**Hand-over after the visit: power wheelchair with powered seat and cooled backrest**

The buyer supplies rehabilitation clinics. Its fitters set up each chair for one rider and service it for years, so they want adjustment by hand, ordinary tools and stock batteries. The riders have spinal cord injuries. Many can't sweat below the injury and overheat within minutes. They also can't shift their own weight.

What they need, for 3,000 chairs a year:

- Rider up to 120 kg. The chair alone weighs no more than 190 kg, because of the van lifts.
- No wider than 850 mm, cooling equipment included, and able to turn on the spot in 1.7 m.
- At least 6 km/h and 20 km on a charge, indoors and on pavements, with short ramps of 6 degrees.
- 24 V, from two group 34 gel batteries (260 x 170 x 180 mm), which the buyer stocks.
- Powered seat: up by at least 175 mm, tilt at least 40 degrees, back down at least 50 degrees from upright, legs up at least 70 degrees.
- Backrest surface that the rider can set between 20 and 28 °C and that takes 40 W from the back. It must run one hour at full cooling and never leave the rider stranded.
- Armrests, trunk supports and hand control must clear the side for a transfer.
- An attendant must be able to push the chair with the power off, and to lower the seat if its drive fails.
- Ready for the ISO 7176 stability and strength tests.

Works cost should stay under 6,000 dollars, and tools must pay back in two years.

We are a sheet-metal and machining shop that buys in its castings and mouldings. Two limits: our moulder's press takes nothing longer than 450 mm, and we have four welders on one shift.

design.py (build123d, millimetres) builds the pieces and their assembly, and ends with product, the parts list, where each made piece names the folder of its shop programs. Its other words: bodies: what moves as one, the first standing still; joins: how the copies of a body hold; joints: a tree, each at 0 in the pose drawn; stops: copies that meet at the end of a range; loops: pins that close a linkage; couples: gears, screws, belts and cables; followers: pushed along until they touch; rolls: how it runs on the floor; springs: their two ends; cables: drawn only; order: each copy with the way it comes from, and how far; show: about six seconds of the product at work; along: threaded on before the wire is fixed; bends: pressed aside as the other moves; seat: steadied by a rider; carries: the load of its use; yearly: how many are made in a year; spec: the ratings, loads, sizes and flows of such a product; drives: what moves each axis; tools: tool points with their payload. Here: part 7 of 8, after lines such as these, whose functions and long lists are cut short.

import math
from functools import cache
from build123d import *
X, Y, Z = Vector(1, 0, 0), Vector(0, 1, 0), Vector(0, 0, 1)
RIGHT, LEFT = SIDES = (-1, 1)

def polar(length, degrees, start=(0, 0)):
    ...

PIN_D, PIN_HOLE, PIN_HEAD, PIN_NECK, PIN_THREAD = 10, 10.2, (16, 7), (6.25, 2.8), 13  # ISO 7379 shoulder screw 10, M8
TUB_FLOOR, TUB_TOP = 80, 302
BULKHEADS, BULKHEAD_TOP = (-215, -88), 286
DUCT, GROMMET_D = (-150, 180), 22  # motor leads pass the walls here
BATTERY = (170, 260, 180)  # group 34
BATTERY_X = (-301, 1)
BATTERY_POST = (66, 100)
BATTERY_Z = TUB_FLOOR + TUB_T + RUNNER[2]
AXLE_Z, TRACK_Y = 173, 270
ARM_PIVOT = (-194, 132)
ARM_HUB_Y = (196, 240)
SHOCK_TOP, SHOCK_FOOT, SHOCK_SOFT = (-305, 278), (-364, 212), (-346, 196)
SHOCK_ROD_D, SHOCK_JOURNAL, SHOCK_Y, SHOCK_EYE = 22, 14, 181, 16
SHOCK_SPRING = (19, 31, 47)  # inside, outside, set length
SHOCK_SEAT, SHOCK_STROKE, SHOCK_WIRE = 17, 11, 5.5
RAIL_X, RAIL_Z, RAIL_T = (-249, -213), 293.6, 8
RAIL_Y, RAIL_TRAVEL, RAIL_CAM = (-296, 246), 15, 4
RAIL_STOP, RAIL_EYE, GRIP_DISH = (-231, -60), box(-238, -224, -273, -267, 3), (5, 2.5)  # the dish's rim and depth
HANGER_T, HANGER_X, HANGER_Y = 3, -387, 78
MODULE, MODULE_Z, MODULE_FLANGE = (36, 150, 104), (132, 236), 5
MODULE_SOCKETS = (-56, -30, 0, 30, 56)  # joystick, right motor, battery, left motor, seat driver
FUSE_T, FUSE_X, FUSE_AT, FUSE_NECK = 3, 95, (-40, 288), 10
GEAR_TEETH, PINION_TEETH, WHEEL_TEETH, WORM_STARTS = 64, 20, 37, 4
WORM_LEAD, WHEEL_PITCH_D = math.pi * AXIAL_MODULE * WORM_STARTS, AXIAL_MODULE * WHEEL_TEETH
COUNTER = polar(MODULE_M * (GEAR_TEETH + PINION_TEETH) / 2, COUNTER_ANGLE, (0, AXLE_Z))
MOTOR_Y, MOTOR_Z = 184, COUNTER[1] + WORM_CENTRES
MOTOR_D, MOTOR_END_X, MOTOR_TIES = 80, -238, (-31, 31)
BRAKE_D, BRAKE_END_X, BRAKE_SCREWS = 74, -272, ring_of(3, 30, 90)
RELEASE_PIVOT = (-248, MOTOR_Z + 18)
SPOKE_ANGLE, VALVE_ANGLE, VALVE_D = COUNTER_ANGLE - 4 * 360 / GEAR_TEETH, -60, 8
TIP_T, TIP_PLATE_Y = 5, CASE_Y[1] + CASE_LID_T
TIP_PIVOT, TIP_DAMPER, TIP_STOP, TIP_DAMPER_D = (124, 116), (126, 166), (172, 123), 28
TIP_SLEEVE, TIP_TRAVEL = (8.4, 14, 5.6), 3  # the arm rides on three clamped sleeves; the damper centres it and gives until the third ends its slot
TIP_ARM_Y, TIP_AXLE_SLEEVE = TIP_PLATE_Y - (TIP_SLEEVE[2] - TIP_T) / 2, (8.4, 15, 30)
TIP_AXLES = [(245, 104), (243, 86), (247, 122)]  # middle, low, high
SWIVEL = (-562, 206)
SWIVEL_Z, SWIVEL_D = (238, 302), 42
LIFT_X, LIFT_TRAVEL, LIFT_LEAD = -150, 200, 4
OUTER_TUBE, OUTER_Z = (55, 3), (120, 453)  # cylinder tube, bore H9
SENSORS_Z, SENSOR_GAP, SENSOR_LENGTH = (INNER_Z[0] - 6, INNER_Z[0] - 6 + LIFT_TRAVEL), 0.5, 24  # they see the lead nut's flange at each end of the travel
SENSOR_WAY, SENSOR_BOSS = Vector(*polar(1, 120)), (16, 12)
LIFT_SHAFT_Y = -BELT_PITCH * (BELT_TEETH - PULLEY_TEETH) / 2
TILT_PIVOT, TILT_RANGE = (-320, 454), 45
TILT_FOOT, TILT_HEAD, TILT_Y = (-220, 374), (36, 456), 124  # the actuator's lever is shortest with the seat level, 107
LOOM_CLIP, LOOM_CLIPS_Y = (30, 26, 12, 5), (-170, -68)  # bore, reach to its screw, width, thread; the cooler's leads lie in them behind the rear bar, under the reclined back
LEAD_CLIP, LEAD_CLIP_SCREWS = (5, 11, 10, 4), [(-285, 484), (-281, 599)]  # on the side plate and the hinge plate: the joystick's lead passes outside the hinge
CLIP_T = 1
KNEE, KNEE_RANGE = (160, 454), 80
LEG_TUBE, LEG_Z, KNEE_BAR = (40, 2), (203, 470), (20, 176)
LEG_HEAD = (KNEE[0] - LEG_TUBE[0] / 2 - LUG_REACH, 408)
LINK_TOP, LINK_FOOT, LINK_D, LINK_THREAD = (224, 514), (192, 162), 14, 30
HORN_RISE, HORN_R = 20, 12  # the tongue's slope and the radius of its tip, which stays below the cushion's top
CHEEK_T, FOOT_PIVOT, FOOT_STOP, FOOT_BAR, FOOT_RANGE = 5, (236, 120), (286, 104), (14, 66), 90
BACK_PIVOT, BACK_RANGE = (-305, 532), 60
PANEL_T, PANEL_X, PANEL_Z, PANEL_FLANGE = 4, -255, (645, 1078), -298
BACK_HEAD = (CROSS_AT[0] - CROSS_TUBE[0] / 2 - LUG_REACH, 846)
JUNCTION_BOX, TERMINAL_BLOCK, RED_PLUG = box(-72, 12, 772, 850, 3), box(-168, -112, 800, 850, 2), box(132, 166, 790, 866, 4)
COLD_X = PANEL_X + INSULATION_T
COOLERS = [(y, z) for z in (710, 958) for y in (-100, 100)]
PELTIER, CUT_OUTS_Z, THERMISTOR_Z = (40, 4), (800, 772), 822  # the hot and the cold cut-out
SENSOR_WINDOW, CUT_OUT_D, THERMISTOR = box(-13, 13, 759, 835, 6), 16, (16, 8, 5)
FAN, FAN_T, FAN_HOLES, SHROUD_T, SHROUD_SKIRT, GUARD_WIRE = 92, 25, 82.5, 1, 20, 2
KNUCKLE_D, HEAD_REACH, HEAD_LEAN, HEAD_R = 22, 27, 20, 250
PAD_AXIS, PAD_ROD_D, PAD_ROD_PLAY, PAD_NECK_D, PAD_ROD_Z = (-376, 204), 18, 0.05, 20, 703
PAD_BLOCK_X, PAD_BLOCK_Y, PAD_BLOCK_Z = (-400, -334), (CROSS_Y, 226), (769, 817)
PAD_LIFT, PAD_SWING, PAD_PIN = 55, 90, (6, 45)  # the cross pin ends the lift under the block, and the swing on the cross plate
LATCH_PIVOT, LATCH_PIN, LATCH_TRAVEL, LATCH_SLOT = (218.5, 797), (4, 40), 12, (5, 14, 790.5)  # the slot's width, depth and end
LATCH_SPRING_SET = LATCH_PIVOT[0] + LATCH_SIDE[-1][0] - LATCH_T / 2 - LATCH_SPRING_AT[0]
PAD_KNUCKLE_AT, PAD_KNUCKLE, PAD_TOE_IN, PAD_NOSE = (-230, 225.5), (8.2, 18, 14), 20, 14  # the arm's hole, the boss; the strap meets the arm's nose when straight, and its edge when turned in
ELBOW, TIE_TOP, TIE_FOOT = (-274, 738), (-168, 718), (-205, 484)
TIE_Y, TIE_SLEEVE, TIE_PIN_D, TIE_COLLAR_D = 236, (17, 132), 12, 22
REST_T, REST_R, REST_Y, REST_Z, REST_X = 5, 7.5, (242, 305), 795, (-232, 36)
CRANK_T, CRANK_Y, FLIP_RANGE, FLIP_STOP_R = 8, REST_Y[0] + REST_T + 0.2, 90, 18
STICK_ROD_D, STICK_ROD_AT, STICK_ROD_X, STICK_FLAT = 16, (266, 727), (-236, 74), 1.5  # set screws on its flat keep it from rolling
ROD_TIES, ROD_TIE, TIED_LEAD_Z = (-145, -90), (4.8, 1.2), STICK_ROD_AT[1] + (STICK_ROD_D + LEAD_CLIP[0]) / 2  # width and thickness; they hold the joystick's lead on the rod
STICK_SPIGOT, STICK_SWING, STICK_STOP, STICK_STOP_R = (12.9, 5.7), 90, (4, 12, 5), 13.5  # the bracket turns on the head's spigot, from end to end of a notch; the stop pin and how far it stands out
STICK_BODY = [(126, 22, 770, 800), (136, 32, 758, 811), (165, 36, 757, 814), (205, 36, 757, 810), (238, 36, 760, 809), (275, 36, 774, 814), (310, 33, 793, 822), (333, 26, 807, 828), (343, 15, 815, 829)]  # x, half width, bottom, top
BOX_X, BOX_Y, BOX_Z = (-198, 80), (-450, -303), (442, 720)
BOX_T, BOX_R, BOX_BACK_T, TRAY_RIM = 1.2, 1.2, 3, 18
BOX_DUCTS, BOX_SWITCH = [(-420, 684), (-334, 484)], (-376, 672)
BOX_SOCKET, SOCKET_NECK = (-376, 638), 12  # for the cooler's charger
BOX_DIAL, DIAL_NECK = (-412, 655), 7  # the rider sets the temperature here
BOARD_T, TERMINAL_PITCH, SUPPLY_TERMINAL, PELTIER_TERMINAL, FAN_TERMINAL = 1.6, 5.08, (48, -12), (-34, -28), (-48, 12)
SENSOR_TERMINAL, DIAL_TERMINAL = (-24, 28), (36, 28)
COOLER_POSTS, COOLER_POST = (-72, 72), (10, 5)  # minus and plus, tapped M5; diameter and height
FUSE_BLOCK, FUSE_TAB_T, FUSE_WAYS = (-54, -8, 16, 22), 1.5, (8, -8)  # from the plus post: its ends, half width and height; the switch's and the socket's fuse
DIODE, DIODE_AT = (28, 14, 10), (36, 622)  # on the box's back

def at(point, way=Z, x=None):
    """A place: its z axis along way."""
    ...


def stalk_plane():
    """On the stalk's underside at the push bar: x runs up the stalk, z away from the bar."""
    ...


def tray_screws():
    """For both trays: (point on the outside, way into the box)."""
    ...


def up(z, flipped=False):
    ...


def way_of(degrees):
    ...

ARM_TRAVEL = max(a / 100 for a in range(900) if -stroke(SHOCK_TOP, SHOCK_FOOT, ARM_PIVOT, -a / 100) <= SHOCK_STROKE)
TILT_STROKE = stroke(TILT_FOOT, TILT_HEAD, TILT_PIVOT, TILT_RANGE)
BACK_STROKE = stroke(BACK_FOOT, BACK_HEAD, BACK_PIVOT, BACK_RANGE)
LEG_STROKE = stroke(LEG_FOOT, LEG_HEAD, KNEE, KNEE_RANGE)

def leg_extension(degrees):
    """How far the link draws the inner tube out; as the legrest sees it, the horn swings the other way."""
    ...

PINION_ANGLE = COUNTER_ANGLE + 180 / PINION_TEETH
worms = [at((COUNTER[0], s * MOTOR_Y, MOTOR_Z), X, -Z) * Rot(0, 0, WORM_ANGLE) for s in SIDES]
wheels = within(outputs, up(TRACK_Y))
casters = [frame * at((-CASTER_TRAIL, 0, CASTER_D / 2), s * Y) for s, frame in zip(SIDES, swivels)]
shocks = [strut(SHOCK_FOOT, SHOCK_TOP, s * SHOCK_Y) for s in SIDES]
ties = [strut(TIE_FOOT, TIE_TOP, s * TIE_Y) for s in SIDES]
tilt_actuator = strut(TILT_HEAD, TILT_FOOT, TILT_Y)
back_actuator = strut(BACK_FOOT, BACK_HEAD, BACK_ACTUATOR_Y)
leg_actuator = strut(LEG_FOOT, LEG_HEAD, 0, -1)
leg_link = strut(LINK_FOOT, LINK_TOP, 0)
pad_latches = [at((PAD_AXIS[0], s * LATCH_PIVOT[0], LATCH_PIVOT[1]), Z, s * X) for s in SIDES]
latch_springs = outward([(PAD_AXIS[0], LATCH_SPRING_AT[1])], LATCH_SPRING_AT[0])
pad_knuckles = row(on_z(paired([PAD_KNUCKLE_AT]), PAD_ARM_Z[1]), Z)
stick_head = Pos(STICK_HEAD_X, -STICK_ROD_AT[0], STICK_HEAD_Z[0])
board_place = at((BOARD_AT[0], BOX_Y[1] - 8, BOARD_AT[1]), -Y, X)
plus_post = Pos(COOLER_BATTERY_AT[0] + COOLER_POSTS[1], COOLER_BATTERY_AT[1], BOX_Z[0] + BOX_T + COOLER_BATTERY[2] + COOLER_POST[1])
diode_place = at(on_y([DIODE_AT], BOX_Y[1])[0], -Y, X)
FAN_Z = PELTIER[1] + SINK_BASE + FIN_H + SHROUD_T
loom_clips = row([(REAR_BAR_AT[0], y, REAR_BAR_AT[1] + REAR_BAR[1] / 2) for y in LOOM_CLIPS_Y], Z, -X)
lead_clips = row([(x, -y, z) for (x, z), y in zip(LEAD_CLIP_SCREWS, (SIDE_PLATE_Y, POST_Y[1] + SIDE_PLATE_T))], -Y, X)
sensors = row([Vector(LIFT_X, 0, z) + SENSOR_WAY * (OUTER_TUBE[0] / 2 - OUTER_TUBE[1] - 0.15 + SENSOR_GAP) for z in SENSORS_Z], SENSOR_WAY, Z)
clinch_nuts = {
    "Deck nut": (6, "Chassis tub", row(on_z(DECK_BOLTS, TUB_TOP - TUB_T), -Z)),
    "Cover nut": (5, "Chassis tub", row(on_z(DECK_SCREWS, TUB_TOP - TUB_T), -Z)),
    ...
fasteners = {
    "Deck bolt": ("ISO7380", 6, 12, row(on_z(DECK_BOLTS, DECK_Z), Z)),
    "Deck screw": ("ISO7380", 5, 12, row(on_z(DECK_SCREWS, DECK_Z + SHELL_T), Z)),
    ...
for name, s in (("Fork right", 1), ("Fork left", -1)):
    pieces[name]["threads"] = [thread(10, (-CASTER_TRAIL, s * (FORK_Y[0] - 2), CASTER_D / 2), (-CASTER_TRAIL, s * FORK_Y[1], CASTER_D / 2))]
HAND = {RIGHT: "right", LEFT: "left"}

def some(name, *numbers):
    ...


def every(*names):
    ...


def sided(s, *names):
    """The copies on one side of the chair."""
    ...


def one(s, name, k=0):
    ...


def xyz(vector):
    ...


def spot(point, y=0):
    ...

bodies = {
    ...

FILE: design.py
    "back": every("Back post", "Groove screw", "Hinge plate", "Hinge screw", "Hinge boss", "Back pivot", "Pivot washer", "Back panel", "Panel screw", "Back cushion", "Cross plate", "Cross tube", "Cross tie", "Cross screw", "Junction box", "Terminal block",
                  "Red plug", "Fitting screw", "Fitting sleeve", "Fitting nut", "Cut-out", "Peltier module", "Heat sink", "Shroud", "Fan", "Fan guard", "Fan screw", "Push bar", "Push grip", "Corner cap", "Corner screw", "Stalk saddle", "Stalk", "Stalk lever",
                  "Knuckle", "Head shell", "Head pad", "Head lever", "Head washer", "Headrest nut", "Pad block right", "Pad block left", "Block screw", "Latch pin", "Latch spring",
                  "Corner sleeve", "Corner washer", "Elbow axle", "Elbow disc", "Elbow washer", "Elbow pivot", "Back bolster", "Cold cut-out", "Thermistor", "Back lug",
                  "Cold plate", "Cold block", "Insulation") + ["Lead clip-2", "Lead clip screw-2", "Clevis pin-4", "Clevis nut-4"],
    **{f"{name.lower()} {part}": every(f"{name} {part}") for name in ("Tilt", "Back", "Leg") for part in ("actuator", "rod")},
}
for s, hand in HAND.items():
    bodies |= {
        f"{hand} wheel": sided(s, "Output shaft", "Output gear", "Gear key", "Output inner race", "Output outer race", "Seal sleeve", "Hub", "Hub key", "Hub washer", "Hub screw", "Rim", "Rim ring", "Rim screw", "Wheel screw", "Drive tyre",
                               "Valve", "Hub cap") + some("Amber reflector", 1 + (s == LEFT)),
        f"{hand} countershaft": sided(s, "Pinion shaft", "Worm wheel", "Worm wheel key", "Pinion race"),
        f"{hand} rotor": sided(s, "Worm", "Worm race", "Coupling", "Drive rotor"),
        f"{hand} release arm": sided(s, "Release arm"),
        f"{hand} anti-tip arm": sided(s, "Anti-tip arm", "Anti-tip damper", "Axle sleeve", "Axle washer", "Anti-tip axle", "Anti-tip axle nut"),
        f"{hand} anti-tip wheel": sided(s, "Anti-tip wheel"),
        f"{hand} link arm": sided(s, "Link arm", "Arm bush", "Swivel bearing", "Swivel circlip", "Swivel plug", "Shock foot screw", "Shock nut") + some("Amber reflector", 3 + (s == LEFT)),
        f"{hand} shock body": sided(s, "Shock body", "Shock spring"),
        f"{hand} shock plunger": sided(s, "Shock plunger"),
        f"{hand} fork": sided(s, "Fork", "Stem", "Stem spacer", "Stem washer", "Swivel race", "Stem nut", "Friction plate", "Friction ring", "Friction screw", "Caster axle", "Caster race", "Caster spacer", "Caster washer", "Caster screw"),
        f"{hand} caster": sided(s, "Caster hub", "Caster tyre", "Caster bearing"),
        f"{hand} armrest crank": sided(s, "Armrest crank", "Armrest stop", "Tie top pin", "Tie top washer", "Tie top screw"),
        f"{hand} armrest": sided(s, "Armrest", "Armrest doubler", "Armrest pad"),
        f"{hand} tie rod": sided(s, "Tie sleeve", "Tie eye", "Tie lock nut"),
        f"{hand} pad latch": sided(s, "Pad latch"),
        f"{hand} pad arm": sided(s, "Pad rod", "Pad pin", "Pad arm", "Pad sleeve"),
        f"{hand} side pad": sided(s, "Pad knuckle", "Knuckle screw", "Knuckle washer", "Pad strap", "Pad shell", "Pad screw", "Side pad"),
    }
bodies["right armrest"] += every("Stick clamp", "Clamp screw", "Stick rod", "Rod screw", "Rod tie", "Stick head", "Stick screw", "Stick stop", "Stick washer", "Stick lever")
bodies["joystick"] = every("Stick bracket", "Joystick", "Joystick screw")


def joined(how, base, *others):
    return [[other, base, how] for group in others for other in ([group] if isinstance(group, str) else group)]


joins = [
    *joined("weld", "Chassis tub-1", every("Tub doubler", "Bulkhead", "Arm axle", "Shock rod")),
    *(join for name, (_, sheet, _) in clinch_nuts.items() for join in joined("press", f"{sheet}-1", every(name))),
    *joined("glue", "Bulkhead-1", some("Edge trim", 1, 3)),
    *joined("glue", "Bulkhead-2", some("Edge trim", 2, 4)),
    *joined("glue", "Chassis tub-1", every("Battery runner")),
    *([f"Battery-{1 + k // 2}", runner, "rests"] for k, runner in enumerate(every("Battery runner"))),
    *joined("glue", "Chassis tub-1", some("Battery pad", 1, 2)),
    *([pad, doubler, "glue"] for pad, doubler in zip(every("Doubler pad"), every("Tub doubler"))),
    *joined("glue", "Fuse bracket-1", some("Battery pad", 3, 4)),
    *joined("weld", "Fuse bracket-1", "Hold-down-1"),
    *joined("glue", "Hold-down-1", "Battery pad-5"),
    *joined("glue", "Module hanger-1", "Hanger pad-1"),
    *joined("glue", "Top cover-1", "Seat driver-1"),  # by hook-and-loop tape
    *joined("glue", "Rear cover-1", every("Tail reflector")),
    *joined("weld", "Outer tube-1", every("Lift plate", "Lift foot", "Key collar", "Sensor boss")),
    *joined("weld", "Lift foot-1", every("Lift leg")),
    *joined("press", "Outer tube-1", "Column guide-1"),
    *joined("press", "Lift foot-1", every("Foot bush")),
    *joined("press", "Lead screw-1", "Thrust runner-1"),
    *joined("weld", "Column hood-1", "Inner tube-1", "Column head-1"),
    *joined("press", "Inner tube-1", "Lead nut-1"),
    *joined("weld", "Tilt base-1", "Anchor pin-1", every("Base doubler", "Rest post")),
    *joined("press", "Tilt base-1", every("Tilt bush")),
    *joined("weld", "Seat carrier-1", "Anchor pin-2", "Horn bar-1", some("Lug", 1, 2)),
    *joined("weld", "Horn bar-1", every("Horn")),
    *joined("glue", "Horn pad-1", every("Horn")),
    *joined("glue", "Leg link-1", "Link foam-1"),
    *joined("press", "Seat carrier-1", some("Pivot bush", 1, 2)),
    *joined("glue", "Seat carrier-1", "Tilt axle-1"),  # retaining compound, so that it turns in the bushes
    *joined("weld", "Rear bar-1", some("Lug", 5, 6)),
    *joined("press", "Rear bar-1", every("Rear bar dowel")),
    *joined("glue", "Seat plate-1", "Seat cushion-1"),  # by hook-and-loop tape: it lifts off for the emergency crank
    *joined("weld", "Leg tube-1", every("Knee bar", "Calf plate"), some("Lug", 3, 4)),
    *joined("press", "Leg tube-1", every("Tube plug", "Leg glide")),
    *joined("press", "Slide tube-1", "Glide plug-1"),
    *(join for cheek in every("Foot cheek") for join in joined("weld", cheek, every("Slide tube", "Foot bar"))),
    *joined("glue", "Calf plate-1", every("Calf pad")),
    *joined("glue", "Insulation-1", "Back panel-1", "Cold plate-1"),
    *joined("glue", "Cold plate-1", every("Back cushion", "Cold block", "Cut-out", "Cold cut-out", "Thermistor")),  # heat-conducting adhesive
    *([module, part, "glue"] for module, part in zip(every("Peltier module"), every("Cold block"))),
    *joined("glue", "Back panel-1", every("Back bolster")),
    *joined("weld", "Cross tube-1", every("Cross plate", "Back lug")),
    *joined("weld", "Cross tie-1", every("Cross plate")),
    *joined("weld", "Push bar-1", "Stalk saddle-1"),
    *joined("glue", "Push bar-1", every("Push grip")),
    *joined("weld", "Stalk-1", "Knuckle-1"),
    *joined("glue", "Head shell-1", "Head pad-1"),
    *joined("press", "Head shell-1", "Headrest nut-1"),
    *joined("tie", "Battery strap-1", every("Box floor", "Cooler battery")),
    *joined("glue", "Box back-1", "Charge diode-1"),
    *joined("press", "Stick head-1", "Stick stop-1"),
    *joined("tie", "Stick rod-1", every("Rod tie")),
    *joined("snap", "Box shell-1", every("Grommet", "Cooler switch")),
    *joined("snap", "Chassis tub-1", every("Duct grommet")),
    *joined("press", "Cooler dial-1", "Dial knob-1"),
]
for s in SIDES:
    left = s == LEFT
    joins += [
        *joined("press", one(s, "Gearbox"), sided(s, "Worm cap", "Gearbox dowel")),
        *joined("press", one(s, "Gearbox lid"), sided(s, "Shaft seal")),
        *joined("press", one(s, "Output shaft"), sided(s, "Output gear", "Output inner race", "Output outer race")),
        *joined("press", one(s, "Pinion shaft"), sided(s, "Worm wheel", "Pinion race")),
        *joined("press", one(s, "Worm"), sided(s, "Worm race")),
        *joined("press", one(s, "Anti-tip arm"), sided(s, "Anti-tip damper")),
        *joined("snap", one(s, "Rim"), sided(s, "Hub cap")),
        *joined("press", one(s, "Rim"), sided(s, "Valve")),  # it is part of the inner tube, whose air holds it there
        *joined("glue", one(s, "Hub cap"), some("Amber reflector", 1 + left)),
        *joined("glue", one(s, "Link arm"), some("Amber reflector", 3 + left)),
        *joined("press", one(s, "Link arm"), sided(s, "Arm bush", "Swivel bearing", "Swivel plug")),
        *joined("press", one(s, "Fork"), sided(s, "Stem")),
        *joined("snap", one(s, "Friction plate"), sided(s, "Friction ring")),
        *joined("press", one(s, "Caster hub"), sided(s, "Caster bearing")),
        *joined("press", one(s, "Side plate"), some("Pivot bush", 3 + left)),
        *joined("press", one(s, "Armrest crank"), sided(s, "Armrest stop")),
        *joined("weld", one(s, "Hinge plate"), sided(s, "Hinge boss")),
        *joined("press", one(s, "Pad block"), sided(s, "Latch pin")),
        *joined("press", one(s, "Pad rod"), sided(s, "Pad pin")),
        *joined("weld", one(s, "Pad rod"), sided(s, "Pad arm")),
        *joined("glue", one(s, "Pad arm"), sided(s, "Pad sleeve")),
        *joined("weld", one(s, "Pad strap"), sided(s, "Pad knuckle")),
        *joined("glue", one(s, "Pad shell"), sided(s, "Side pad")),
        *joined("glue", one(s, "Armrest"), sided(s, "Armrest pad")),
        *joined("weld", one(s, "Armrest"), sided(s, "Armrest doubler")),
    ]


# Joints
def joint(name, kind, on, moves, point, axis, span=None, **more):
    return {"name": name, "type": kind, "on": on, "moves": moves, "at": xyz(point), "axis": xyz(axis), **({"range": [round(u, 2) for u in span]} if span else {}), **more}


def hinge(name, on, point, axis, span=None, moves=None, **more):
    return joint(name, "hinge", on, moves or name, point, axis, span, **more)


def ram(name, on, frame, travel, far_body, far_pin):
    """A linear actuator between two pins: its two joints, and the loop that it closes."""
    joints.append(hinge(f"{name} actuator", on, frame.position, Y))
    joints.append(joint(f"{name} stroke", "slide", f"{name} actuator", f"{name} rod", frame.position, Plane(frame).z_dir, sorted((0, travel)), holds_by=every(f"{name.title()} actuator", f"{name.title()} rod")))
    loops.append({"between": [f"{name} rod", far_body], "at": spot(far_pin, frame.position.Y), "axis": xyz(Y)})


WORM_RATIO, SPUR_RATIO = WHEEL_TEETH / WORM_STARTS, GEAR_TEETH / PINION_TEETH
joints = [
    joint("lift", "slide", "chassis", "column", (LIFT_X, 0, OUTER_Z[1]), Z, (0, LIFT_TRAVEL)),
    hinge("lead screw", "chassis", (LIFT_X, 0, OUTER_Z[0]), Z),
    hinge("lift shaft", "chassis", (LIFT_X, LIFT_SHAFT_Y, OUTER_Z[0]), Z),
    hinge("tilt", "column", spot(TILT_PIVOT), -Y, (0, TILT_RANGE), "seat"),
    hinge("recline", "seat", spot(BACK_PIVOT), -Y, (0, BACK_RANGE), "back", after={"tilt": 0}),  # the seat driver keeps tilt and recline within 60 degrees together, clear of the rear lid and within the back actuator's force
    hinge("legrest", "seat", spot(KNEE), -Y, (0, KNEE_RANGE)),
    joint("leg length", "slide", "legrest", "leg slide", spot((KNEE[0], LEG_Z[0])), -Z, (0, leg_extension(KNEE_RANGE))),
    hinge("leg link", "seat", spot(LINK_TOP), Y),
    hinge("footplate", "leg slide", spot(FOOT_PIVOT), -Y, (0, FOOT_RANGE)),
    joint("brake release", "slide", "chassis", "release rail", (*RAIL_STOP, RAIL_Z), -Y, (0, RAIL_TRAVEL)),
]
loops, followers, springs = [{"between": ["leg link", "leg slide"], "at": spot(LINK_FOOT), "axis": xyz(Y)}], [], []
bends = [["Switch lever-1", "Release rail-1"]]
couples = [
    {"follows": "lead screw", "drive": "lift", "ratio": -360 / LIFT_LEAD, "between": ["Lead screw-1", "Lead nut-1"], "unit": True},
    {"follows": "lift shaft", "drive": "lead screw", "between": ["Pulley-2", "Pulley-1"], "belt": "Belt-1"},
]
stops = [{"joint": "lift", "at": end, "between": ["Inner tube-1", "Column key-1"]} for end in (0, LIFT_TRAVEL)]
stops += [{"joint": "brake release", "at": end, "between": ["Release rail-1", "Rail stop screw-1"]} for end in (0, RAIL_TRAVEL)]
stops += [
    {"joint": "tilt", "at": 0, "between": ["Seat carrier-1", "Rest buffer-1"]},
    {"joint": "footplate", "at": 0, "between": ["Foot rib-1", "Foot bar-2"]},
    {"joint": "footplate", "at": FOOT_RANGE, "between": ["Footplate-1", "Foot cheek-1"]},
]
ram("tilt", "seat", tilt_actuator, TILT_STROKE, "column", TILT_FOOT)
ram("back", "seat", back_actuator, BACK_STROKE, "back", BACK_HEAD)
ram("leg", "seat", leg_actuator, LEG_STROKE, "legrest", LEG_HEAD)

# At the joints: the motors give 1 N m through 29.6 : 1 at 80 %; the actuators push on their shortest levers
drives = [
    {"joint": "lift", "by": every("Lift motor", "Lift motor output"), "rated": 2500, "peak": 3500, "speed": 10},
    {"joint": "tilt", "by": every("Tilt actuator", "Tilt rod"), "rated": 600, "peak": 640, "speed": 3},
    {"joint": "recline", "by": every("Back actuator", "Back rod"), "rated": 260, "peak": 310, "speed": 3},
    {"joint": "legrest", "by": every("Leg actuator", "Leg rod"), "rated": 80, "peak": 96, "speed": 5},
]
for (s, hand), latch, spring, pivot in zip(HAND.items(), pad_latches, latch_springs, pad_knuckles):
    arm = f"{hand} pad arm"
    joints += [
        hinge(f"{hand} pad latch", "back", latch.position, -s * X, (0, LATCH_TRAVEL)),
        {**joint(arm, "turn-slide", "back", arm, (PAD_AXIS[0], s * PAD_AXIS[1], PAD_BLOCK_Z[1]), Z, holds_by=sided(s, "Pad rod", "Pad block")),  # lifted, the pad's overhang cocks the rod in its bore
         "range": {"slide": [0, PAD_LIFT], "turn": sorted((0, s * PAD_SWING))}, "after": {f"{hand} pad latch": LATCH_TRAVEL, f"{arm}.slide": PAD_LIFT}},
        hinge(f"{hand} pad knuckle", arm, pivot.position, -s * Z, (0, PAD_TOE_IN), f"{hand} side pad", holds_by=sided(s, "Pad knuckle", "Pad arm")),
    ]
    stops += [{"joint": f"{hand} pad latch", "at": end, "between": sided(s, "Pad latch", "Pad block")} for end in (0, LATCH_TRAVEL)]
    stops += [{"joint": f"{arm}.slide", "at": end, "between": sided(s, part, "Pad block")} for end, part in ((0, "Pad rod"), (PAD_LIFT, "Pad pin"))]
    stops += [{"joint": f"{arm}.turn", "at": end, "between": sided(s, "Pad pin", "Cross plate")} for end in (0, s * PAD_SWING)]
    stops += [{"joint": f"{hand} pad knuckle", "at": end, "between": sided(s, "Pad strap", "Pad arm")} for end in (0, PAD_TOE_IN)]
    springs.append({"copy": one(s, "Latch spring"), "from": ["back", xyz(spring.position)], "to": [f"{hand} pad latch", xyz((spring * up(LATCH_SPRING_SET)).position)]})
for (s, hand), worm, shock, caster in zip(HAND.items(), worms, shocks, casters):
    joints += [
        hinge(f"{hand} wheel", "chassis", (0, s * TRACK_Y, AXLE_Z), Y),
        hinge(f"{hand} countershaft", "chassis", spot(COUNTER, s * MOTOR_Y), Y),
        hinge(f"{hand} rotor", "chassis", worm.position, X),
        hinge(f"{hand} release arm", "chassis", spot(RELEASE_PIVOT, s * MOTOR_Y), Y, (-8, 0)),
        hinge(f"{hand} anti-tip arm", "chassis", spot(TIP_PIVOT, s * (TIP_ARM_Y - TIP_T / 2)), -Y, (-TIP_TRAVEL, TIP_TRAVEL), holds_by=[one(s, "Anti-tip damper"), one(s, "Anti-tip sleeve", 1)]),
        hinge(f"{hand} anti-tip wheel", f"{hand} anti-tip arm", spot(TIP_AXLES[0], s * (TIP_PLATE_Y + 15)), Y),
        hinge(f"{hand} link arm", "chassis", spot(ARM_PIVOT, s * sum(ARM_HUB_Y) / 2), Y, (0, ARM_TRAVEL)),
        hinge(f"{hand} shock body", f"{hand} link arm", shock.position, Y),
        joint(f"{hand} shock", "slide", f"{hand} shock body", f"{hand} shock plunger", shock.position, Plane(shock).z_dir, (-SHOCK_STROKE, 0)),
        hinge(f"{hand} swivel", f"{hand} link arm", (SWIVEL[0], s * SWIVEL[1], SWIVEL_Z[0]), Z, moves=f"{hand} fork"),
        hinge(f"{hand} caster", f"{hand} fork", caster.position, s * Plane(caster).z_dir),
        hinge(f"{hand} armrest crank", "back", spot(ELBOW, s * CRANK_Y), Y),
        hinge(f"{hand} armrest", f"{hand} armrest crank", spot(ELBOW, s * REST_Y[0]), -Y, (0, FLIP_RANGE)),
        hinge(f"{hand} tie rod", "seat", spot(TIE_FOOT, s * TIE_Y), Y),
    ]
    loops += [
        {"between": [f"{hand} shock plunger", "chassis"], "at": spot(SHOCK_TOP, s * SHOCK_Y), "axis": xyz(Y)},
        {"between": [f"{hand} tie rod", f"{hand} armrest crank"], "at": spot(TIE_TOP, s * TIE_Y), "axis": xyz(Y)},
    ]
    couples += [
        {"follows": f"{hand} countershaft", "drive": f"{hand} wheel", "ratio": -SPUR_RATIO, "between": sided(s, "Pinion shaft", "Output gear")},
        {"follows": f"{hand} rotor", "drive": f"{hand} countershaft", "ratio": -WORM_RATIO, "between": sided(s, "Worm", "Worm wheel")},
    ]
    stops += [{"joint": f"{hand} anti-tip arm", "at": end, "between": [one(s, "Anti-tip arm"), one(s, "Anti-tip sleeve", 2)]} for end in (-TIP_TRAVEL, TIP_TRAVEL)]
    stops += [{"joint": f"{hand} armrest", "at": end, "between": sided(s, "Armrest", pin)} for end, pin in ((0, "Tie top pin"), (FLIP_RANGE, "Armrest stop"))]
    bends.append([one(s, "Anti-tip damper"), one(s, "Anti-tip sleeve", 1)])
    followers.append({"joint": f"{hand} release arm", "between": [one(s, "Release arm"), "Release rail-1"], "toward": 1})
    springs.append({"copy": one(s, "Shock spring"), "from": [f"{hand} shock body", xyz((shock * up(SHOCK_SEAT)).position)], "to": [f"{hand} shock plunger", xyz((shock * up(SHOCK_SEAT + SHOCK_SPRING[2])).position)]})
    drives.append({"joint": f"{hand} wheel", "by": sided(s, "Drive motor", "Drive rotor"), "rated": 23.5, "peak": 59, "speed": 690, "brake": True})
joints.append(hinge("joystick", "right armrest", stick_head.position, -Z, (0, STICK_SWING), holds_by=every("Stick bracket", "Stick head")))
stops += [{"joint": "joystick", "at": end, "between": every("Stick bracket", "Stick stop")} for end in (0, STICK_SWING)]


# Cables
def cable(d, finish, leaves, arrives, *runs):
    """Each run is a body and the points that are fast to it; leaves and arrives are the ways at the two ends."""
    marks = [(body, Vector(p)) for body, *points in runs for p in points]
    chords = [b - a for (_, a), (_, b) in zip(marks, marks[1:])]
    ways = [leaves, *(a / a.length**2 + b / b.length**2 for a, b in zip(chords, chords[1:])), arrives]
    return {"d": d, "finish": finish, "through": [[body, xyz(p), xyz(Vector(way).normalized())] for (body, p), way in zip(marks, ways)]}


def from_module(y):
    """Up from a socket of the power module and over its hanger."""
    return [(SOCKET_X, y, SOCKET_Z), (SOCKET_X, y, 268), (SOCKET_X + 8, y, 286.5), (SOCKET_X + 27, y, 294.5)]


def lane(y):
    """Forward over the shock rod, under the release rail and through the rear bulkhead."""
    return [(SHOCK_TOP[0], 0.85 * y, 294), (-255, y, 282), (BULKHEADS[0], y, 277)]


def from_driver(y):
    return [(DRIVER_X, y, 356), (-332, y, 354)]


def lift_loop(y):
    """The lower leg of a loop round the tilt actuator's anchor pin; it pays out as the seat rises."""
    return [(-260, y, 350), (-208, y, 350), (-156, y, 350), (-140, y, 356.5)]


def over_anchor(y):
    return ["column", (-133.5, y, 372.5), (-140, y, 388.5), (-156, y, 395), (TILT_FOOT[0], y, 395), (-284, y, 398)]


def in_carrier(y):
    """Round the tilt axis and forward under the seat."""
    return ["seat", (-314, y, 432), (-290, y, 460), (-200, y, 462)]


def on_part(frame, *point):
    return tuple((frame * Pos(*point)).position)


def on_board(terminal, u=0, v=0):
    return tuple((board_place * Pos(terminal[0] + u, terminal[1] + v, 7)).position)


def in_clip(frame, size, way, u=0, v=0):
    """Both ends of a lead's run through a P-clip, along the clip's y (way 1) or against it; u and v are its place in the bundle."""
    bore, reach, wide, _ = size
    return [on_part(frame, reach + u, -way * s * wide / 2, bore / 2 + CLIP_T + v) for s in (1, -1)]


def along_bar(u, v):
    """From right to left through the clips on the rear bar."""
    return [point for frame in loom_clips for point in in_clip(frame, LOOM_CLIP, -1, u, v)]


SOCKET_X, SOCKET_Z, DRIVER_X, POST_Z = HANGER_X - 21, MODULE_Z[1] + 10, -362, BATTERY_Z + BATTERY[2] + 6
REAR_POST_X, FRONT_POST_X, POST_AT = BATTERY_X[0] - BATTERY_POST[0], BATTERY_X[1] + BATTERY_POST[0], BATTERY_POST[1]
FUSE_STUD_X, SENSOR_LEADS = FUSE_X - FUSE_T - 24, [[on_part(frame, 0, 0, SENSOR_LENGTH + z) for z in (12, 0)] for frame in sensors]
FUSE_OUTLETS = [on_part(plus_post, FUSE_BLOCK[1] - 8, v, FUSE_BLOCK[3] - COOLER_POST[1]) for v in FUSE_WAYS]
DIODE_LEADS = [on_part(diode_place, s * DIODE[0] / 4, 0, DIODE[2]) for s in SIDES]

FAN_LOOM = [["seat", (-150, -416, 683), (BOX_X[0], *BOX_DUCTS[0]), (-238, -410, 646), (-240, -358, 562), (-256, -306, 510), (-298, -278, 502), (-330, -258, 528), (-347, -226, 549), (-376, -200, 548), *along_bar(-7.1, -2.5)],
            ["back", (-386, -22, 690), (-381, -34, JUNCTION_BOX[0][1])]]
WIRE, RED, WHITE, LOOM, BLUE = "black rubber", "#d8283c plastic", "#e8e6e6 plastic", "#dcc3cf plastic", "#1f35a8 plastic"

# Rail 24 V: two gel batteries in series, main fuse 63 A, leads of 10 mm2 to the power module (2 x 80 A for seconds).
#   Drive motors, 18 A rated and 45 A peak, and their brakes, 0.3 A: the module's two bridges and brake outputs, four cores each (2 x 4 and 2 x 0.5 mm2).
#   Joystick with the on/off key, which cuts both bridges and so drops the brakes: bus cable. Release switch: the module's inhibit input.
#   Seat driver, fused 15 A, runs a seat movement only while its key is held: lift motor 6 A, tilt 8 A, back 6 A and leg 4 A actuators, two cores of 1.5 mm2 each and two for a sensor.
#   Two inductive switches on the column end the lift's travel; each has four cores and two opposite outputs, which the seat driver reads on two inputs.
#   Full speed needs the lower switch's normally open output on and its normally closed one off; any other state, as of a cut core, a pulled plug or a dead switch, gives a quarter of it.
#   A switch whose outputs agree has failed: the driver then bars raising and driving tilted, and still lowers the seat, until the motor's current shows the stop.
#   The seat driver runs the lift only while tilt and recline together are under 45 degrees, and beyond that bars driving when the seat is raised.
# Rail 12 V: the cooler's battery has two fuses on its plus post. One of 20 A feeds the switch and the board, which draws 14 A at most, in leads of 2.5 mm2.
#   One of 5 A guards the charging socket's lead; a diode in it lets current only into the battery, so that the socket's pin is dead.
#   Four Peltier modules, 12 A together: the board's first MOSFET, loom to the red plug, junction box, two leads each; the hot and the cold cut-out on the cold plate lie in series in their feed.
#   The board holds the cold plate at the temperature set on the dial, 17 to 30 C, by a thermistor whose two cores run in the fans' loom.
#   Four fans, 0.7 A together: its second MOSFET, loom to the junction box, terminal block, two leads each.
cables = [
    cable(7, RED, Z, X, ["chassis", (FRONT_POST_X, -POST_AT, POST_Z), (58, -POST_AT, 289), (32, -98, 296), (14, -76, 293), (36, -56, 289), (FUSE_STUD_X, FUSE_AT[0] - 16, FUSE_AT[1])]),
    cable(7, RED, Z, X, ["chassis", *from_module(4.5), (-345, -12, 295), *lane(-70), (-150, -50, 277), (BULKHEADS[1], -70, 277), (-30, -56, 278), (20, -28, 284), (FUSE_STUD_X, FUSE_AT[0] + 16, FUSE_AT[1])]),
    cable(7, WIRE, Z, -Z, ["chassis", (REAR_POST_X, POST_AT, POST_Z), (-359, POST_AT, 288), (-338, 98, 296), *lane(112), (BULKHEADS[1], 112, 277), (-10, 106, 286), (36, POST_AT, 296), (59, POST_AT, 288),
                               (FRONT_POST_X, POST_AT, POST_Z)]),
    cable(7, WIRE, Z, -Z, ["chassis", (REAR_POST_X, -POST_AT, POST_Z), (-375, -POST_AT, 287), (-398, -97, 294), (-426, -74, 293), (-430, -40, 291), (-416, -14, 281), (SOCKET_X, -4.5, SOCKET_Z)]),
    cable(3, WIRE, Z, Z, ["chassis", *from_module(38), (-345, 42, 295), *lane(78)[:2], (-222, 81, 277), (-208, 81, 280), (-203, 81, TUB_TOP - 10)]),
    cable(6, WIRE, Z, -X, ["chassis", *from_module(MODULE_SOCKETS[4]), (-340, 54, 298), (-318, 32, 308), (-324, 8, 322), (-346, 0, 338), (DRIVER_X, 0, 356)]),
    cable(5, WIRE, X, X, ["chassis", *from_driver(-22), (-260, -38, 350), (-205, -54, 351), (-175, -56, 347)]),
    cable(3, WIRE, X, -SENSOR_WAY, ["chassis", *from_driver(-14), (-260, -4, 349), (-243, 30, 355), (-236, 66, 355), (-220, 87, 350), (-200, 86, 346), (-189, 68, 342), *SENSOR_LEADS[1]]),
    cable(3, WIRE, X, -SENSOR_WAY, ["chassis", *from_driver(-8), (-260, 8, 349), (-205, 36, 349), (-172, 86, 335), (LIFT_X, 102, 300), (-168, 94, 220), (-188, 74, 158), *SENSOR_LEADS[0]]),
    cable(6, WIRE, X, -Y, ["chassis", *from_driver(8), *lift_loop(42)], over_anchor(42), [*in_carrier(42), (-120, 50, 450), (-82, 54, 420)], ["leg actuator", on_part(leg_actuator, -41, -21, 38)]),
    cable(6, WIRE, X, Z, ["chassis", *from_driver(16), *lift_loop(54)], over_anchor(54), ["seat", (-356, 53, 440), (-418, 48, 474), (-449, 48, 498)], ["back actuator", on_part(back_actuator, -48, 0, 16)]),
    cable(6, WIRE, X, Y, ["chassis", *from_driver(24), *lift_loop(66)], over_anchor(66), [*in_carrier(66), (-100, 62, 460), (-20, 62, 430), (8, 74, 405)], ["tilt actuator", on_part(tilt_actuator, -44, -24, 38)]),
    cable(5, WIRE, Z, X, ["chassis", *from_module(MODULE_SOCKETS[0]), (-340, -56, 300), (-322, -50, 309), (-290, -20, 322), (-240, 55, 324), (-195, 78, 334), (-156, 78, 348), (-140, 78, 356.5)], over_anchor(78),
          ["seat", (-354, 30, 444), (-358, -100, 464), (-328, -178, 442), (-290, -219, 439), (-276, -232, 458), *in_clip(lead_clips[0], LEAD_CLIP, 1), (-272, -237, 505), (-269, -258, 522), (-268, -266, 539)],
          ["back", (-268, -257, 561), (-270, -232, 579), *in_clip(lead_clips[1], LEAD_CLIP, 1), (-274, -234, 634), (-286, -272, 676)],
          ["right armrest", (-270, -288, 734), (-226, -278, 744), *((x, -STICK_ROD_AT[0], TIED_LEAD_Z) for x in (-170, *ROD_TIES)), (-40, -285, 742), (20, -286, 756), (54, -272, 764)],
          ["joystick", (92, -268, 772), (STICK_BODY[0][0] + 2, -STICK_ROD_AT[0] - 4, 776)]),
    cable(3, RED, Z, X, ["seat", FUSE_OUTLETS[0], (6, -370, 652), (28, -379, 670), (BOX_X[1] - 25, BOX_SWITCH[0] - 4, BOX_SWITCH[1])]),
    cable(3, RED, -X, -X, ["seat", (BOX_X[1] - 25, BOX_SWITCH[0] + 4, BOX_SWITCH[1]), (34, -350, 664), (16, -323, 652), on_board(SUPPLY_TERMINAL, 5, TERMINAL_PITCH / 2)]),
    cable(3, WIRE, Z, -X, ["seat", (-131, -375, 615), (-110, -372, 640), (-10, -352, 642), (18, -336, 642), (10, -320, 645), on_board(SUPPLY_TERMINAL, 5, -TERMINAL_PITCH / 2)]),
    cable(3, RED, Z, Y, ["seat", FUSE_OUTLETS[1], (6, -380, 641), (20, -362, 638), (27, -338, 626), DIODE_LEADS[0]]),
    cable(3, RED, -X, Y, ["seat", (BOX_X[1] - 18.5, BOX_SOCKET[0] + 4, BOX_SOCKET[1]), (46, -358, 634), DIODE_LEADS[1]]),
    cable(3, WIRE, -X, -Z, ["seat", (BOX_X[1] - 18.5, BOX_SOCKET[0] - 4, BOX_SOCKET[1]), (20, -396, 636), (-100, -394, 634), (-131, -378, 615)]),
    *(cable(3, RED, -X, -X, ["back", (COLD_X - 18, v, z), (-320, v - 3, z + 6), (-368, v - 6, z + 8)]) for z in CUT_OUTS_Z for v in (-4, 4)),
    cable(14, LOOM, -Y, Z, ["seat", on_board(FAN_TERMINAL), (-106, -366, 676)], *FAN_LOOM),
    cable(3, WHITE, Z, Z, ["seat", on_board(SENSOR_TERMINAL, v=5), (-86, -330, 704), (-98, -360, 692)], *FAN_LOOM),
    cable(3, WHITE, -X, -X, ["back", (COLD_X - THERMISTOR[2], 0, THERMISTOR_Z), (-320, -14, THERMISTOR_Z - 14), (-368, -28, THERMISTOR_Z - 17)]),
    *(cable(1.5, finish, Z, Z, ["seat", on_board(DIAL_TERMINAL, k * TERMINAL_PITCH, 5), (-18 + 2 * k, -334, 704), (10 + 2 * k, -400, 680), (44, -412 + 2 * k, 640), (64, -412 + 4 * k, 629),
                                (BOX_X[1] - BOX_T - 3, BOX_DIAL[0] + 5 * k, BOX_DIAL[1] - 14)]) for k, finish in ((-1, RED), (0, WHITE), (1, WIRE))),
    cable(14, LOOM, -Z, Z, ["seat", on_board(PELTIER_TERMINAL, v=-5), (-102, -323, 570), (-128, -325, 516), (-165, -331, 488), (BOX_X[0], *BOX_DUCTS[1]), (-260, -318, 472), (-316, -292, 480), (-348, -266, 518), (-362, -226, 559), (-394, -202, 556),
                            *along_bar(7.1, -2.5), (-388, -14, 543), (-364, 48, 543), (-388, 130, 548), (-403, 180, 553), (-412, 206, 572)],
          ["back", (-443, 253, 656), (-453, 241, 665), (-427, 167, 697), (-388, 150, 732), (-377, 149, RED_PLUG[0][1])]),
    cable(7, RED, -Z, Z, ["back", (-377, 138, RED_PLUG[0][1]), (-382, 137, 750), (-398, 134, 694)],
          ["seat", (-378, 100, 560), (-373, 88, 558), (-364, 48, 556), (-382, -10, 555), *along_bar(3.6, 8)[::-1], (-392, -226, 572), (-390, -262, 562), (-372, -288, 552), (-346, -288, 550), (-336, -266, 554), (-350, -245, 568), (-374, -226, 574), (-388, -200, 568),
           *along_bar(-3.6, 8)], ["back", (-386, -40, 690), (-381, -54, JUNCTION_BOX[0][1])]),
    cable(4, WHITE, -Y, Z, ["back", (-381, JUNCTION_BOX[0][0], 790), (-380, -105, 786), (-378, -120, TERMINAL_BLOCK[0][1])]),
]
sink_x, fan_x, low, high = PANEL_X - PANEL_T - PELTIER[1] / 2, PANEL_X - PANEL_T - FAN_Z - FAN_T / 2, COOLERS[0][1], COOLERS[2][1]
for s in SIDES:
    cables += [
        cable(8, WIRE, Z, Z, ["chassis", *from_module(s * MODULE_SOCKETS[3]), (-345, s * 44, 295), *lane(s * 98), (-176, s * 94, 256), (-154, s * 96, 212), (DUCT[0], s * 116, 183), (DUCT[0] - 2, s * 146, DUCT[1]),
                              (-178, s * 174, 176), (-206, s * 183, 182), (-216, s * MOTOR_Y, MOTOR_Z - MOTOR_D / 2)]),
        cable(4, WIRE, -Z, Z, ["chassis", (-228, s * MOTOR_Y, MOTOR_Z - MOTOR_D / 2), (-244, s * MOTOR_Y, 187), (-260, s * MOTOR_Y, MOTOR_Z - BRAKE_D / 2)]),
    ]
    for e, finish in ((-2, RED), (2, WHITE)):
        y, k = s * COOLERS[1][0] + e, 6 * s + e
        splice = [Vector(-318, 2 * k, 1028), Vector(-324, 2 * k, 1004)]
        cables += [
            cable(1.8, finish, Z, -X, ["back", (sink_x, y, low + 20), (sink_x - 0.5, y, low + 54), (-278, 0.85 * y, 792), (-335, 3 * k - 30, 792), (-368, 2 * k - 30, 790)]),
            cable(6, BLUE, splice[1] - splice[0], splice[1] - splice[0], ["back", *splice]),  # a crimped splice
            cable(1.8, finish, Z, -Z, ["back", (sink_x, y, high + 20), (sink_x - 0.5, y, high + 54), (-282, 0.7 * y, 1036), (-304, 3 * k, 1044), *splice, (-337, k, 935), (-366, k - 10, 900), (-381, k - 30, JUNCTION_BOX[2][1])]),
            cable(1.5, finish, Z, Z, ["back", (fan_x, y, low + FAN / 2), (-334, y - 14, 780), (-352, k - 130, 786), (-374, k - 146, 790), (-378, k - 148, TERMINAL_BLOCK[0][1])]),
            cable(1.5, finish, Z, -Z, ["back", (fan_x, y, high + FAN / 2), (-330, 0.75 * y, 1026), (-340, 4 * k, 1000), (-354, 3 * k - 6, 925), (-372, k - 60, 902), (-378, k - 122, 890), (-378, k - 140, TERMINAL_BLOCK[2][1])]),
        ]


# Order of assembly
def put(names, way=None, travel=0, then=None, **more):
    """then is a second straight move, where one doesn't bring the piece into the open."""
    route = {"path": [xyz(way * travel), xyz(then)]} if then else {"from": xyz(way), "travel": travel} if way else {}
    return {"put": [names] if isinstance(names, str) else names, **route, **more}


def in_turn(names, way, travel):
    return [put(name, way, travel) for name in names]


def build(name, steps, way, travel, **more):
    """A group that is built aside and then put in."""
    return [{"group": name, "steps": steps}, put(f"@{name}", way, travel, **more)]


def fasten(name, which=None, then=None):
    """Screws and nuts go in along their own axes, those of one direction in one step; which is a side, or a list of numbers."""
    kind, d, length, places = fasteners[name]
    chosen = every(name) if which is None else sided(which, name) if which in SIDES else some(name, *which)
    steps = {}
    for copy, place in zip(every(name), places):
        if copy in chosen:
            steps.setdefault(tuple(xyz(Plane(place).z_dir)), []).append(copy)
    return [put(names, Vector(way), (length or 2 * d) + PIN_THREAD * (kind == "ISO7379") + 2, then) for way, names in steps.items()]


def clinch(*names):
    return [put(copy, Plane(place).z_dir, 6) for name in names for copy, place in zip(every(name), clinch_nuts[name][2])]


def bearing(s, name, k, way, travel):
    return put([one(s, f"{name} bearing", k), one(s, f"{name} race", k)], way, travel)


def drive_unit(s):
    """Each shaft goes in with its bearings pressed on; only the worm's rear one follows it, while the worm's front end is backed up."""
    out, hand, keyway_side, wheel_key_side = s * Y, HAND[s], way_of(SPOKE_ANGLE), way_of(PINION_ANGLE)
    return build(f"{hand} drive unit", [
        put(sided(s, "Gearbox")), put(sided(s, "Gearbox dowel"), out, 12),
        *build(f"{hand} output", [put(sided(s, "Output shaft")), put(sided(s, "Gear key"), keyway_side, 10), put(sided(s, "Output gear"), -out, 30), bearing(s, "Output inner", 0, -out, 12),
                                  bearing(s, "Output outer", 0, out, 60), put(sided(s, "Seal sleeve"), out, 50)], out, 70),
        *build(f"{hand} countershaft", [put(sided(s, "Pinion shaft")), put(sided(s, "Worm wheel key"), wheel_key_side, 10), put(sided(s, "Worm wheel"), out, 45),
                                        bearing(s, "Pinion", 0, -out, 12), bearing(s, "Pinion", 1, out, 12)], out, 70),
        *build(f"{hand} worm", [put(sided(s, "Worm")), bearing(s, "Worm", 1, X, 12)], X, 150, lead=WORM_LEAD, at=spot((COUNTER[0], MOTOR_Z), s * MOTOR_Y)),
        bearing(s, "Worm", 0, -X, 60), *in_turn(sided(s, "Worm circlip", "Worm cap"), X, 15),
        *build(f"{hand} gearbox lid", [put(sided(s, "Gearbox lid")), put(sided(s, "Shaft seal"), -out, 45)], out, 80),
        *fasten("Gearbox lid screw", s), put(sided(s, "Coupling"), -X, 40),
        put(sided(s, "Drive motor", "Drive rotor"), -X, 52), *fasten("Motor screw", s), put(sided(s, "Brake", "Release arm"), -X, 20), *fasten("Brake screw", s),
    ], out, 40) + build(f"{hand} anti-tip", [
        put(sided(s, "Anti-tip arm")), put(sided(s, "Anti-tip damper"), -out, 10), put(sided(s, "Anti-tip sleeve"), -out, 10), put(sided(s, "Anti-tip plate"), out, 10), *fasten("Anti-tip screw", s),
        put(sided(s, "Damper washer"), -out, 20), *fasten("Anti-tip nut", s), *in_turn(sided(s, "Axle sleeve", "Anti-tip wheel", "Axle washer"), out, 35), *fasten("Anti-tip axle", s), *fasten("Anti-tip axle nut", s),
    ], out, 80) + [put(sided(s, "Gearbox washer"), out, 5), *fasten("Gearbox screw", s)]


def suspension(s):
    out, hand, axle = s * Y, HAND[s], Plane(casters[s == LEFT]).z_dir
    return build(f"{hand} link arm", [
        put(sided(s, "Link arm")), put(one(s, "Arm bush"), -out, 20), put(one(s, "Arm bush", 1), out, 20), put(some("Amber reflector", 3 + (s == LEFT)), out, 10),
        bearing(s, "Swivel", 1, -Z, 50), put(sided(s, "Swivel circlip"), -Z, 40), put(sided(s, "Stem spacer"), -Z, 40), bearing(s, "Swivel", 0, -Z, 12),
        *build(f"{hand} fork", [
            put(sided(s, "Fork")), put(sided(s, "Stem"), -Z, 80), put(one(s, "Stem washer"), Z, 60), put(sided(s, "Caster axle"), axle, 20),
            *build(f"{hand} caster", [put(sided(s, "Caster hub", "Caster tyre")), bearing(s, "Caster", 0, -axle, 25), put(sided(s, "Caster spacer"), axle, 45), bearing(s, "Caster", 1, axle, 25)], axle, 60),
            put(sided(s, "Caster washer"), axle, 25), *fasten("Caster screw", s),
        ], -Z, 60),
        put(one(s, "Stem washer", 1), Z, 25), *fasten("Stem nut", s),
        *build(f"{hand} friction plate", [put(sided(s, "Friction plate")), put(sided(s, "Friction ring"), Z, 10)], Z, 15), *fasten("Friction screw", s), put(sided(s, "Swivel plug"), Z, 10),
        put(sided(s, "Shock body", "Shock plunger", "Shock spring"), -out, 30), *fasten("Shock foot screw", s), *fasten("Shock nut", s),
    ], out, 80) + [put(sided(s, "Arm washer"), out, 10), *fasten("Arm screw", s), put(sided(s, "Shock washer"), out, 5), *fasten("Shock top screw", s)]


def drive_wheel(s):
    out, hand = s * Y, HAND[s]
    return [
        put(sided(s, "Hub key"), way_of(SPOKE_ANGLE), 10), put(sided(s, "Hub"), out, 40), put(sided(s, "Hub washer"), out, 10), *fasten("Hub screw", s),
        *build(f"{hand} wheel", [put(sided(s, "Rim")), put(sided(s, "Drive tyre"), -out, 70), put(sided(s, "Valve"), Plane(wheels[s == LEFT] * at((0, 0, 0), Vector(*polar(-1, VALVE_ANGLE)))).z_dir, 15),
                                 put(sided(s, "Rim ring"), -out, 15), *fasten("Rim screw", s)], out, 70),
        *fasten("Wheel screw", s), put(sided(s, "Hub cap"), out, 20), put(some("Amber reflector", 1 + (s == LEFT)), out, 10),
    ]


def both_sides(make_steps):
    return [step for s in SIDES for step in make_steps(s)]


def from_outside(travel, *names):
    return both_sides(lambda s: in_turn(sided(s, *names), s * Y, travel))


def bushes(name, first):
    return [put(some(name, first + (s == LEFT)), s * Y, 10) for s in SIDES]


def pinned(name, first, way):
    return [put(every(f"{name} actuator", f"{name} rod"), way, 40), *fasten("Clevis pin", [first, first + 1], way * 90), *fasten("Clevis nut", [first, first + 1], way * 90)]


def side_pad(s):
    out, hand = s * Y, HAND[s]
    return [
        *build(f"{hand} pad holder", [
            put(sided(s, "Pad block")), *build(f"{hand} pad arm", [put(sided(s, "Pad rod")), put(sided(s, "Pad arm"), Z, 20), put(sided(s, "Pad sleeve"), Z, 25)], Z, 120),
            put(sided(s, "Pad pin"), Vector(*polar(1, 180 - s * PAD_SWING / 2)), 45), put(sided(s, "Latch spring"), out, 15), put(sided(s, "Pad latch"), out, 20), put(sided(s, "Latch pin"), -X, 45),
        ], out, 30), *fasten("Block screw", s),
        *build(f"{hand} side pad", [put(sided(s, "Pad strap")), put(sided(s, "Pad knuckle"), out, 10), put(sided(s, "Pad shell"), -out, 10), *fasten("Pad screw", s), put(sided(s, "Side pad"), -out, 10)], X, 40),
        put(sided(s, "Knuckle washer"), Z, 5), *fasten("Knuckle screw", s),
    ]


def armrest_steps(s):
    out, stick, along_tie = s * Y, [], Plane(ties[0]).z_dir
    if s == RIGHT:
        stick = [put("Stick clamp-1", out, 10), *fasten("Clamp screw"), put("Stick rod-1", X, 260), put("Stick head-1", X, 40), put("Stick stop-1", -Z, 12), *fasten("Rod screw"), *fasten("Stick screw"),
                 *build("joystick", [put("Joystick-1"), put("Stick bracket-1", -Z, 10), *fasten("Joystick screw")], -Z, 20), put("Stick washer-1", -Z, 5), put("Stick lever-1", -Z, 20)]
    return [
        put(sided(s, "Elbow axle"), out, 10), put(sided(s, "Tie foot pin"), out, 10),
        *build(f"{HAND[s]} armrest", [
            put(sided(s, "Armrest crank")), put(sided(s, "Armrest stop"), -out, 15),
            *build(f"{HAND[s]} armrest frame", [put(sided(s, "Armrest")), put(sided(s, "Armrest doubler"), -out, 10)], -out, 10), put(sided(s, "Tie top pin"), -out, 10),
            *build(f"{HAND[s]} tie rod", [put(sided(s, "Tie eye")), put(sided(s, "Tie lock nut"), -along_tie, 30), put(sided(s, "Tie sleeve"), -along_tie, 25)], -out, 15),
            put(sided(s, "Tie top washer"), -out, 5), *fasten("Tie top screw", s), *stick, put(sided(s, "Armrest pad"), Z, 10),
        ], out, 50),
        put(sided(s, "Elbow disc"), out, 25), put(sided(s, "Elbow washer", "Tie foot washer"), out, 10), *fasten("Elbow pivot", s), *fasten("Tie foot screw", s),
    ]


def legrest_steps():
    link_way = Plane(leg_link).z_dir
    return [
        *build("legrest", [
            put("Leg tube-1"), put("Knee bar-1", Y, 120), put(some("Lug", 3, 4), -X, 10), put("Calf plate-1", X, 10), put(every("Calf pad"), X, 10), put("Tube plug-1", Z, 10),
            *build("leg slide", [
                put("Slide tube-1"), *from_outside(10, "Foot cheek"), put(every("Foot bar"), Y, 70), put("Leg glide-1", Z, 210), put("Glide plug-1", Z, 25),
                *from_outside(20, "Foot rib"), put("Footplate-1", Z, 10, 40 * X), *fasten("Footplate screw"),
            ], -Z, 230), *fasten("Glide screw"),
        ], -Z, 90), *fasten("Knee pivot"), *pinned("Leg", 1, -Z),
        *build("leg link", [
            put("Leg link-1"),
            *(step for k, way in ((1, -link_way), (2, link_way)) for step in build(f"link eye {k}", [put(f"Link eye-{k}"), put(f"Link lock nut-{k}", -way, 30)], way, 25)), put(every("Link sleeve"), Y, 15),
        ], X, 40),
        put(every("Link spacer"), Z, 25, 40 * X), *fasten("Link top screw"), *fasten("Link foot screw"), *fasten("Link nut"),
        put("Link foam-1", along="Leg link-1"), put("Horn pad-1", way_of(90 + HORN_RISE), 35),
    ]


BACK_SCREWS = [k for k, (p, _) in enumerate(tray_screws(), 1) if p[1] > BOX_Y[1]]
stalk_side, head_front = stalk_plane().z_dir, way_of(-HEAD_LEAN)
order = [
    put("Chassis tub-1"), *(put(sided(s, "Tub doubler"), -s * Y, 10) for s in SIDES), put(every("Bulkhead"), Z, 230), put(every("Arm axle", "Shock rod"), -Y, 400),
    *clinch("Deck nut", "Cover nut"), *from_outside(10, "Duct grommet"), put(every("Edge trim"), Z, 25),
    *(put(some("Battery runner", 2 + s, 3 + s), Z, 10, s * 220 * X) for s in SIDES), *(put(some("Battery pad", 1 + (s == LEFT)) + sided(s, "Doubler pad"), -s * Y, 10) for s in SIDES),
    *both_sides(drive_unit), *both_sides(suspension), put("Release rail-1", Z, 20),
    *build("deck", [put("Deck-1"), *clinch("Lift nut", "Post nut"), put(every("Release switch", "Switch lever"), -Z, 15), *fasten("Switch screw"), *fasten("Switch nut")], Z, 30),
    *fasten("Deck bolt"), *fasten("Rail stop screw"),
    *from_outside(110, "Side cover", "Fender"), *fasten("Deck screw"), put("Rail grip-1", -Z, 10), *fasten("Grip screw"), *both_sides(drive_wheel),
    *build("lift", [
        put("Outer tube-1"), put("Lift foot-1", -Z, 10), put(every("Lift leg"), -Z, 10), put("Lift plate-1", Z, 160), put("Key collar-1", Z, 80), put(every("Sensor boss"), SENSOR_WAY, 10), put(every("Foot bush"), -Z, 15),
        put("Shaft collar-1", -Y, 40), put("Lift shaft-1", Z, 240), *fasten("Collar screw"), put(every("Thrust seat", "Thrust balls"), Z, 340),
        put(every("Lift motor", "Lift motor output"), Z, 40, -80 * Y), *fasten("Lift motor screw", then=160 * Z),
        *build("ram", [put("Inner tube-1"), put("Column hood-1", Z, 70), put("Column head-1", Z, 80), put("Column guide-1", -Z, 320),
                       *build("lead screw", [put(every("Lead screw", "Lead nut")), put("Thrust runner-1", -Z, 50)], -Z, 260), *fasten("Lead nut screw")], Z, 380),
        *from_outside(25, "Column key"), *fasten("Key screw"), put(every("Position sensor"), SENSOR_WAY, 20), put(every("Sensor nut"), SENSOR_WAY, 20),
        *build("belt drive", [put(every("Pulley")), put("Belt-1", Z, 30)], -Z, 30), *fasten("Pulley screw"),
    ], Z, 230), *fasten("Lift screw"), put("Belt hatch-1", -Z, 10), *fasten("Hatch screw"),
    put("Battery-1", -X, 180, 250 * Z), put("Battery-2", X, 190),
    *build("power module", [put("Module hanger-1"), *clinch("Hanger nut"), put("Hanger pad-1", X, 10), put("Power module-1", -X, 10), *fasten("Module screw"), put(every("Rear standoff"), -X, 10)], -X, 110), *fasten("Hanger screw"),
    *build("main fuse", [put("Fuse bracket-1"), put("Hold-down-1", -X, 10), *clinch("Knob nut"), put(some("Battery pad", 3, 4), -X, 10), put("Battery pad-5", -Z, 10),
                         put("Main fuse-1", -X, 15), put("Fuse nut-1", X, 12)], X, 100), put(every("Deck standoff"), Z, 10), *fasten("Floor screw"),
    put("Front cover-1", X, 20), put(every("Front knob"), X, 12),
    *build("rear cover", [put("Rear cover-1"), put(every("Tail reflector"), -X, 10)], -X, 124, then=300 * Z), *fasten("Rear cover screw"),
    *build("top cover", [put("Top cover-1"), put("Seat driver-1", Z, 10), put("Driver lid-1", Z, 40), *fasten("Lid screw"), *fasten("Lid nut")], Z, 120), put(every("Cover knob"), Z, 15),
    *build("seat frame", [
        put("Seat carrier-1"), put("Anchor pin-2", Y, 210), put(some("Lug", 1, 2), -Z, 50), put(every("Horn"), X, 130), put("Horn bar-1", Y, 200), *bushes("Pivot bush", 1),
        put(every("Seat bar"), Z, 10), *fasten("Carrier screw"), *legrest_steps(),
        *build("tilt base", [put("Tilt base-1"), *(put(sided(s, "Base doubler"), -s * Y, 10) for s in SIDES), put("Anchor pin-1", Y, 210), put(every("Rest post"), Z, 10), *bushes("Tilt bush", 1), put(every("Rest buffer"), Z, 12)], -Z, 70),
        put("Tilt axle-1", -Y, 220), *from_outside(5, "Tilt washer"), *fasten("Tilt screw"), *from_outside(10, "Seat rail"), *fasten("Rail screw"),
        *from_outside(10, "Side plate"), *bushes("Pivot bush", 3), *fasten("Rear rail screw"),
        *build("rear bar", [put("Rear bar-1"), put(some("Lug", 5, 6), -X, 10)], -X, 60), *from_outside(20, "Rear bar dowel"), *fasten("Side plate screw"), *from_outside(10, "Seat bumper"), *fasten("Bumper screw"),
        *from_outside(5, "Pinch guard", "Guard washer"), *fasten("Guard screw"), put(every("Tilt actuator", "Tilt rod"), Y, 25, -150 * Z), put(every("Anchor washer"), Y, 15, -150 * Z), *fasten("Anchor screw"),
    ], Z, 320), *fasten("Column screw", then=120 * Z),
    put(every("Loom clip"), Z, 10), *fasten("Loom clip screw"), put("Seat plate-1", Z, 60), *fasten("Seat plate screw"),
    put("Seat cushion-1", Z, 70), put("Pelvic belt-1", Z, 90), *fasten("Belt screw"),
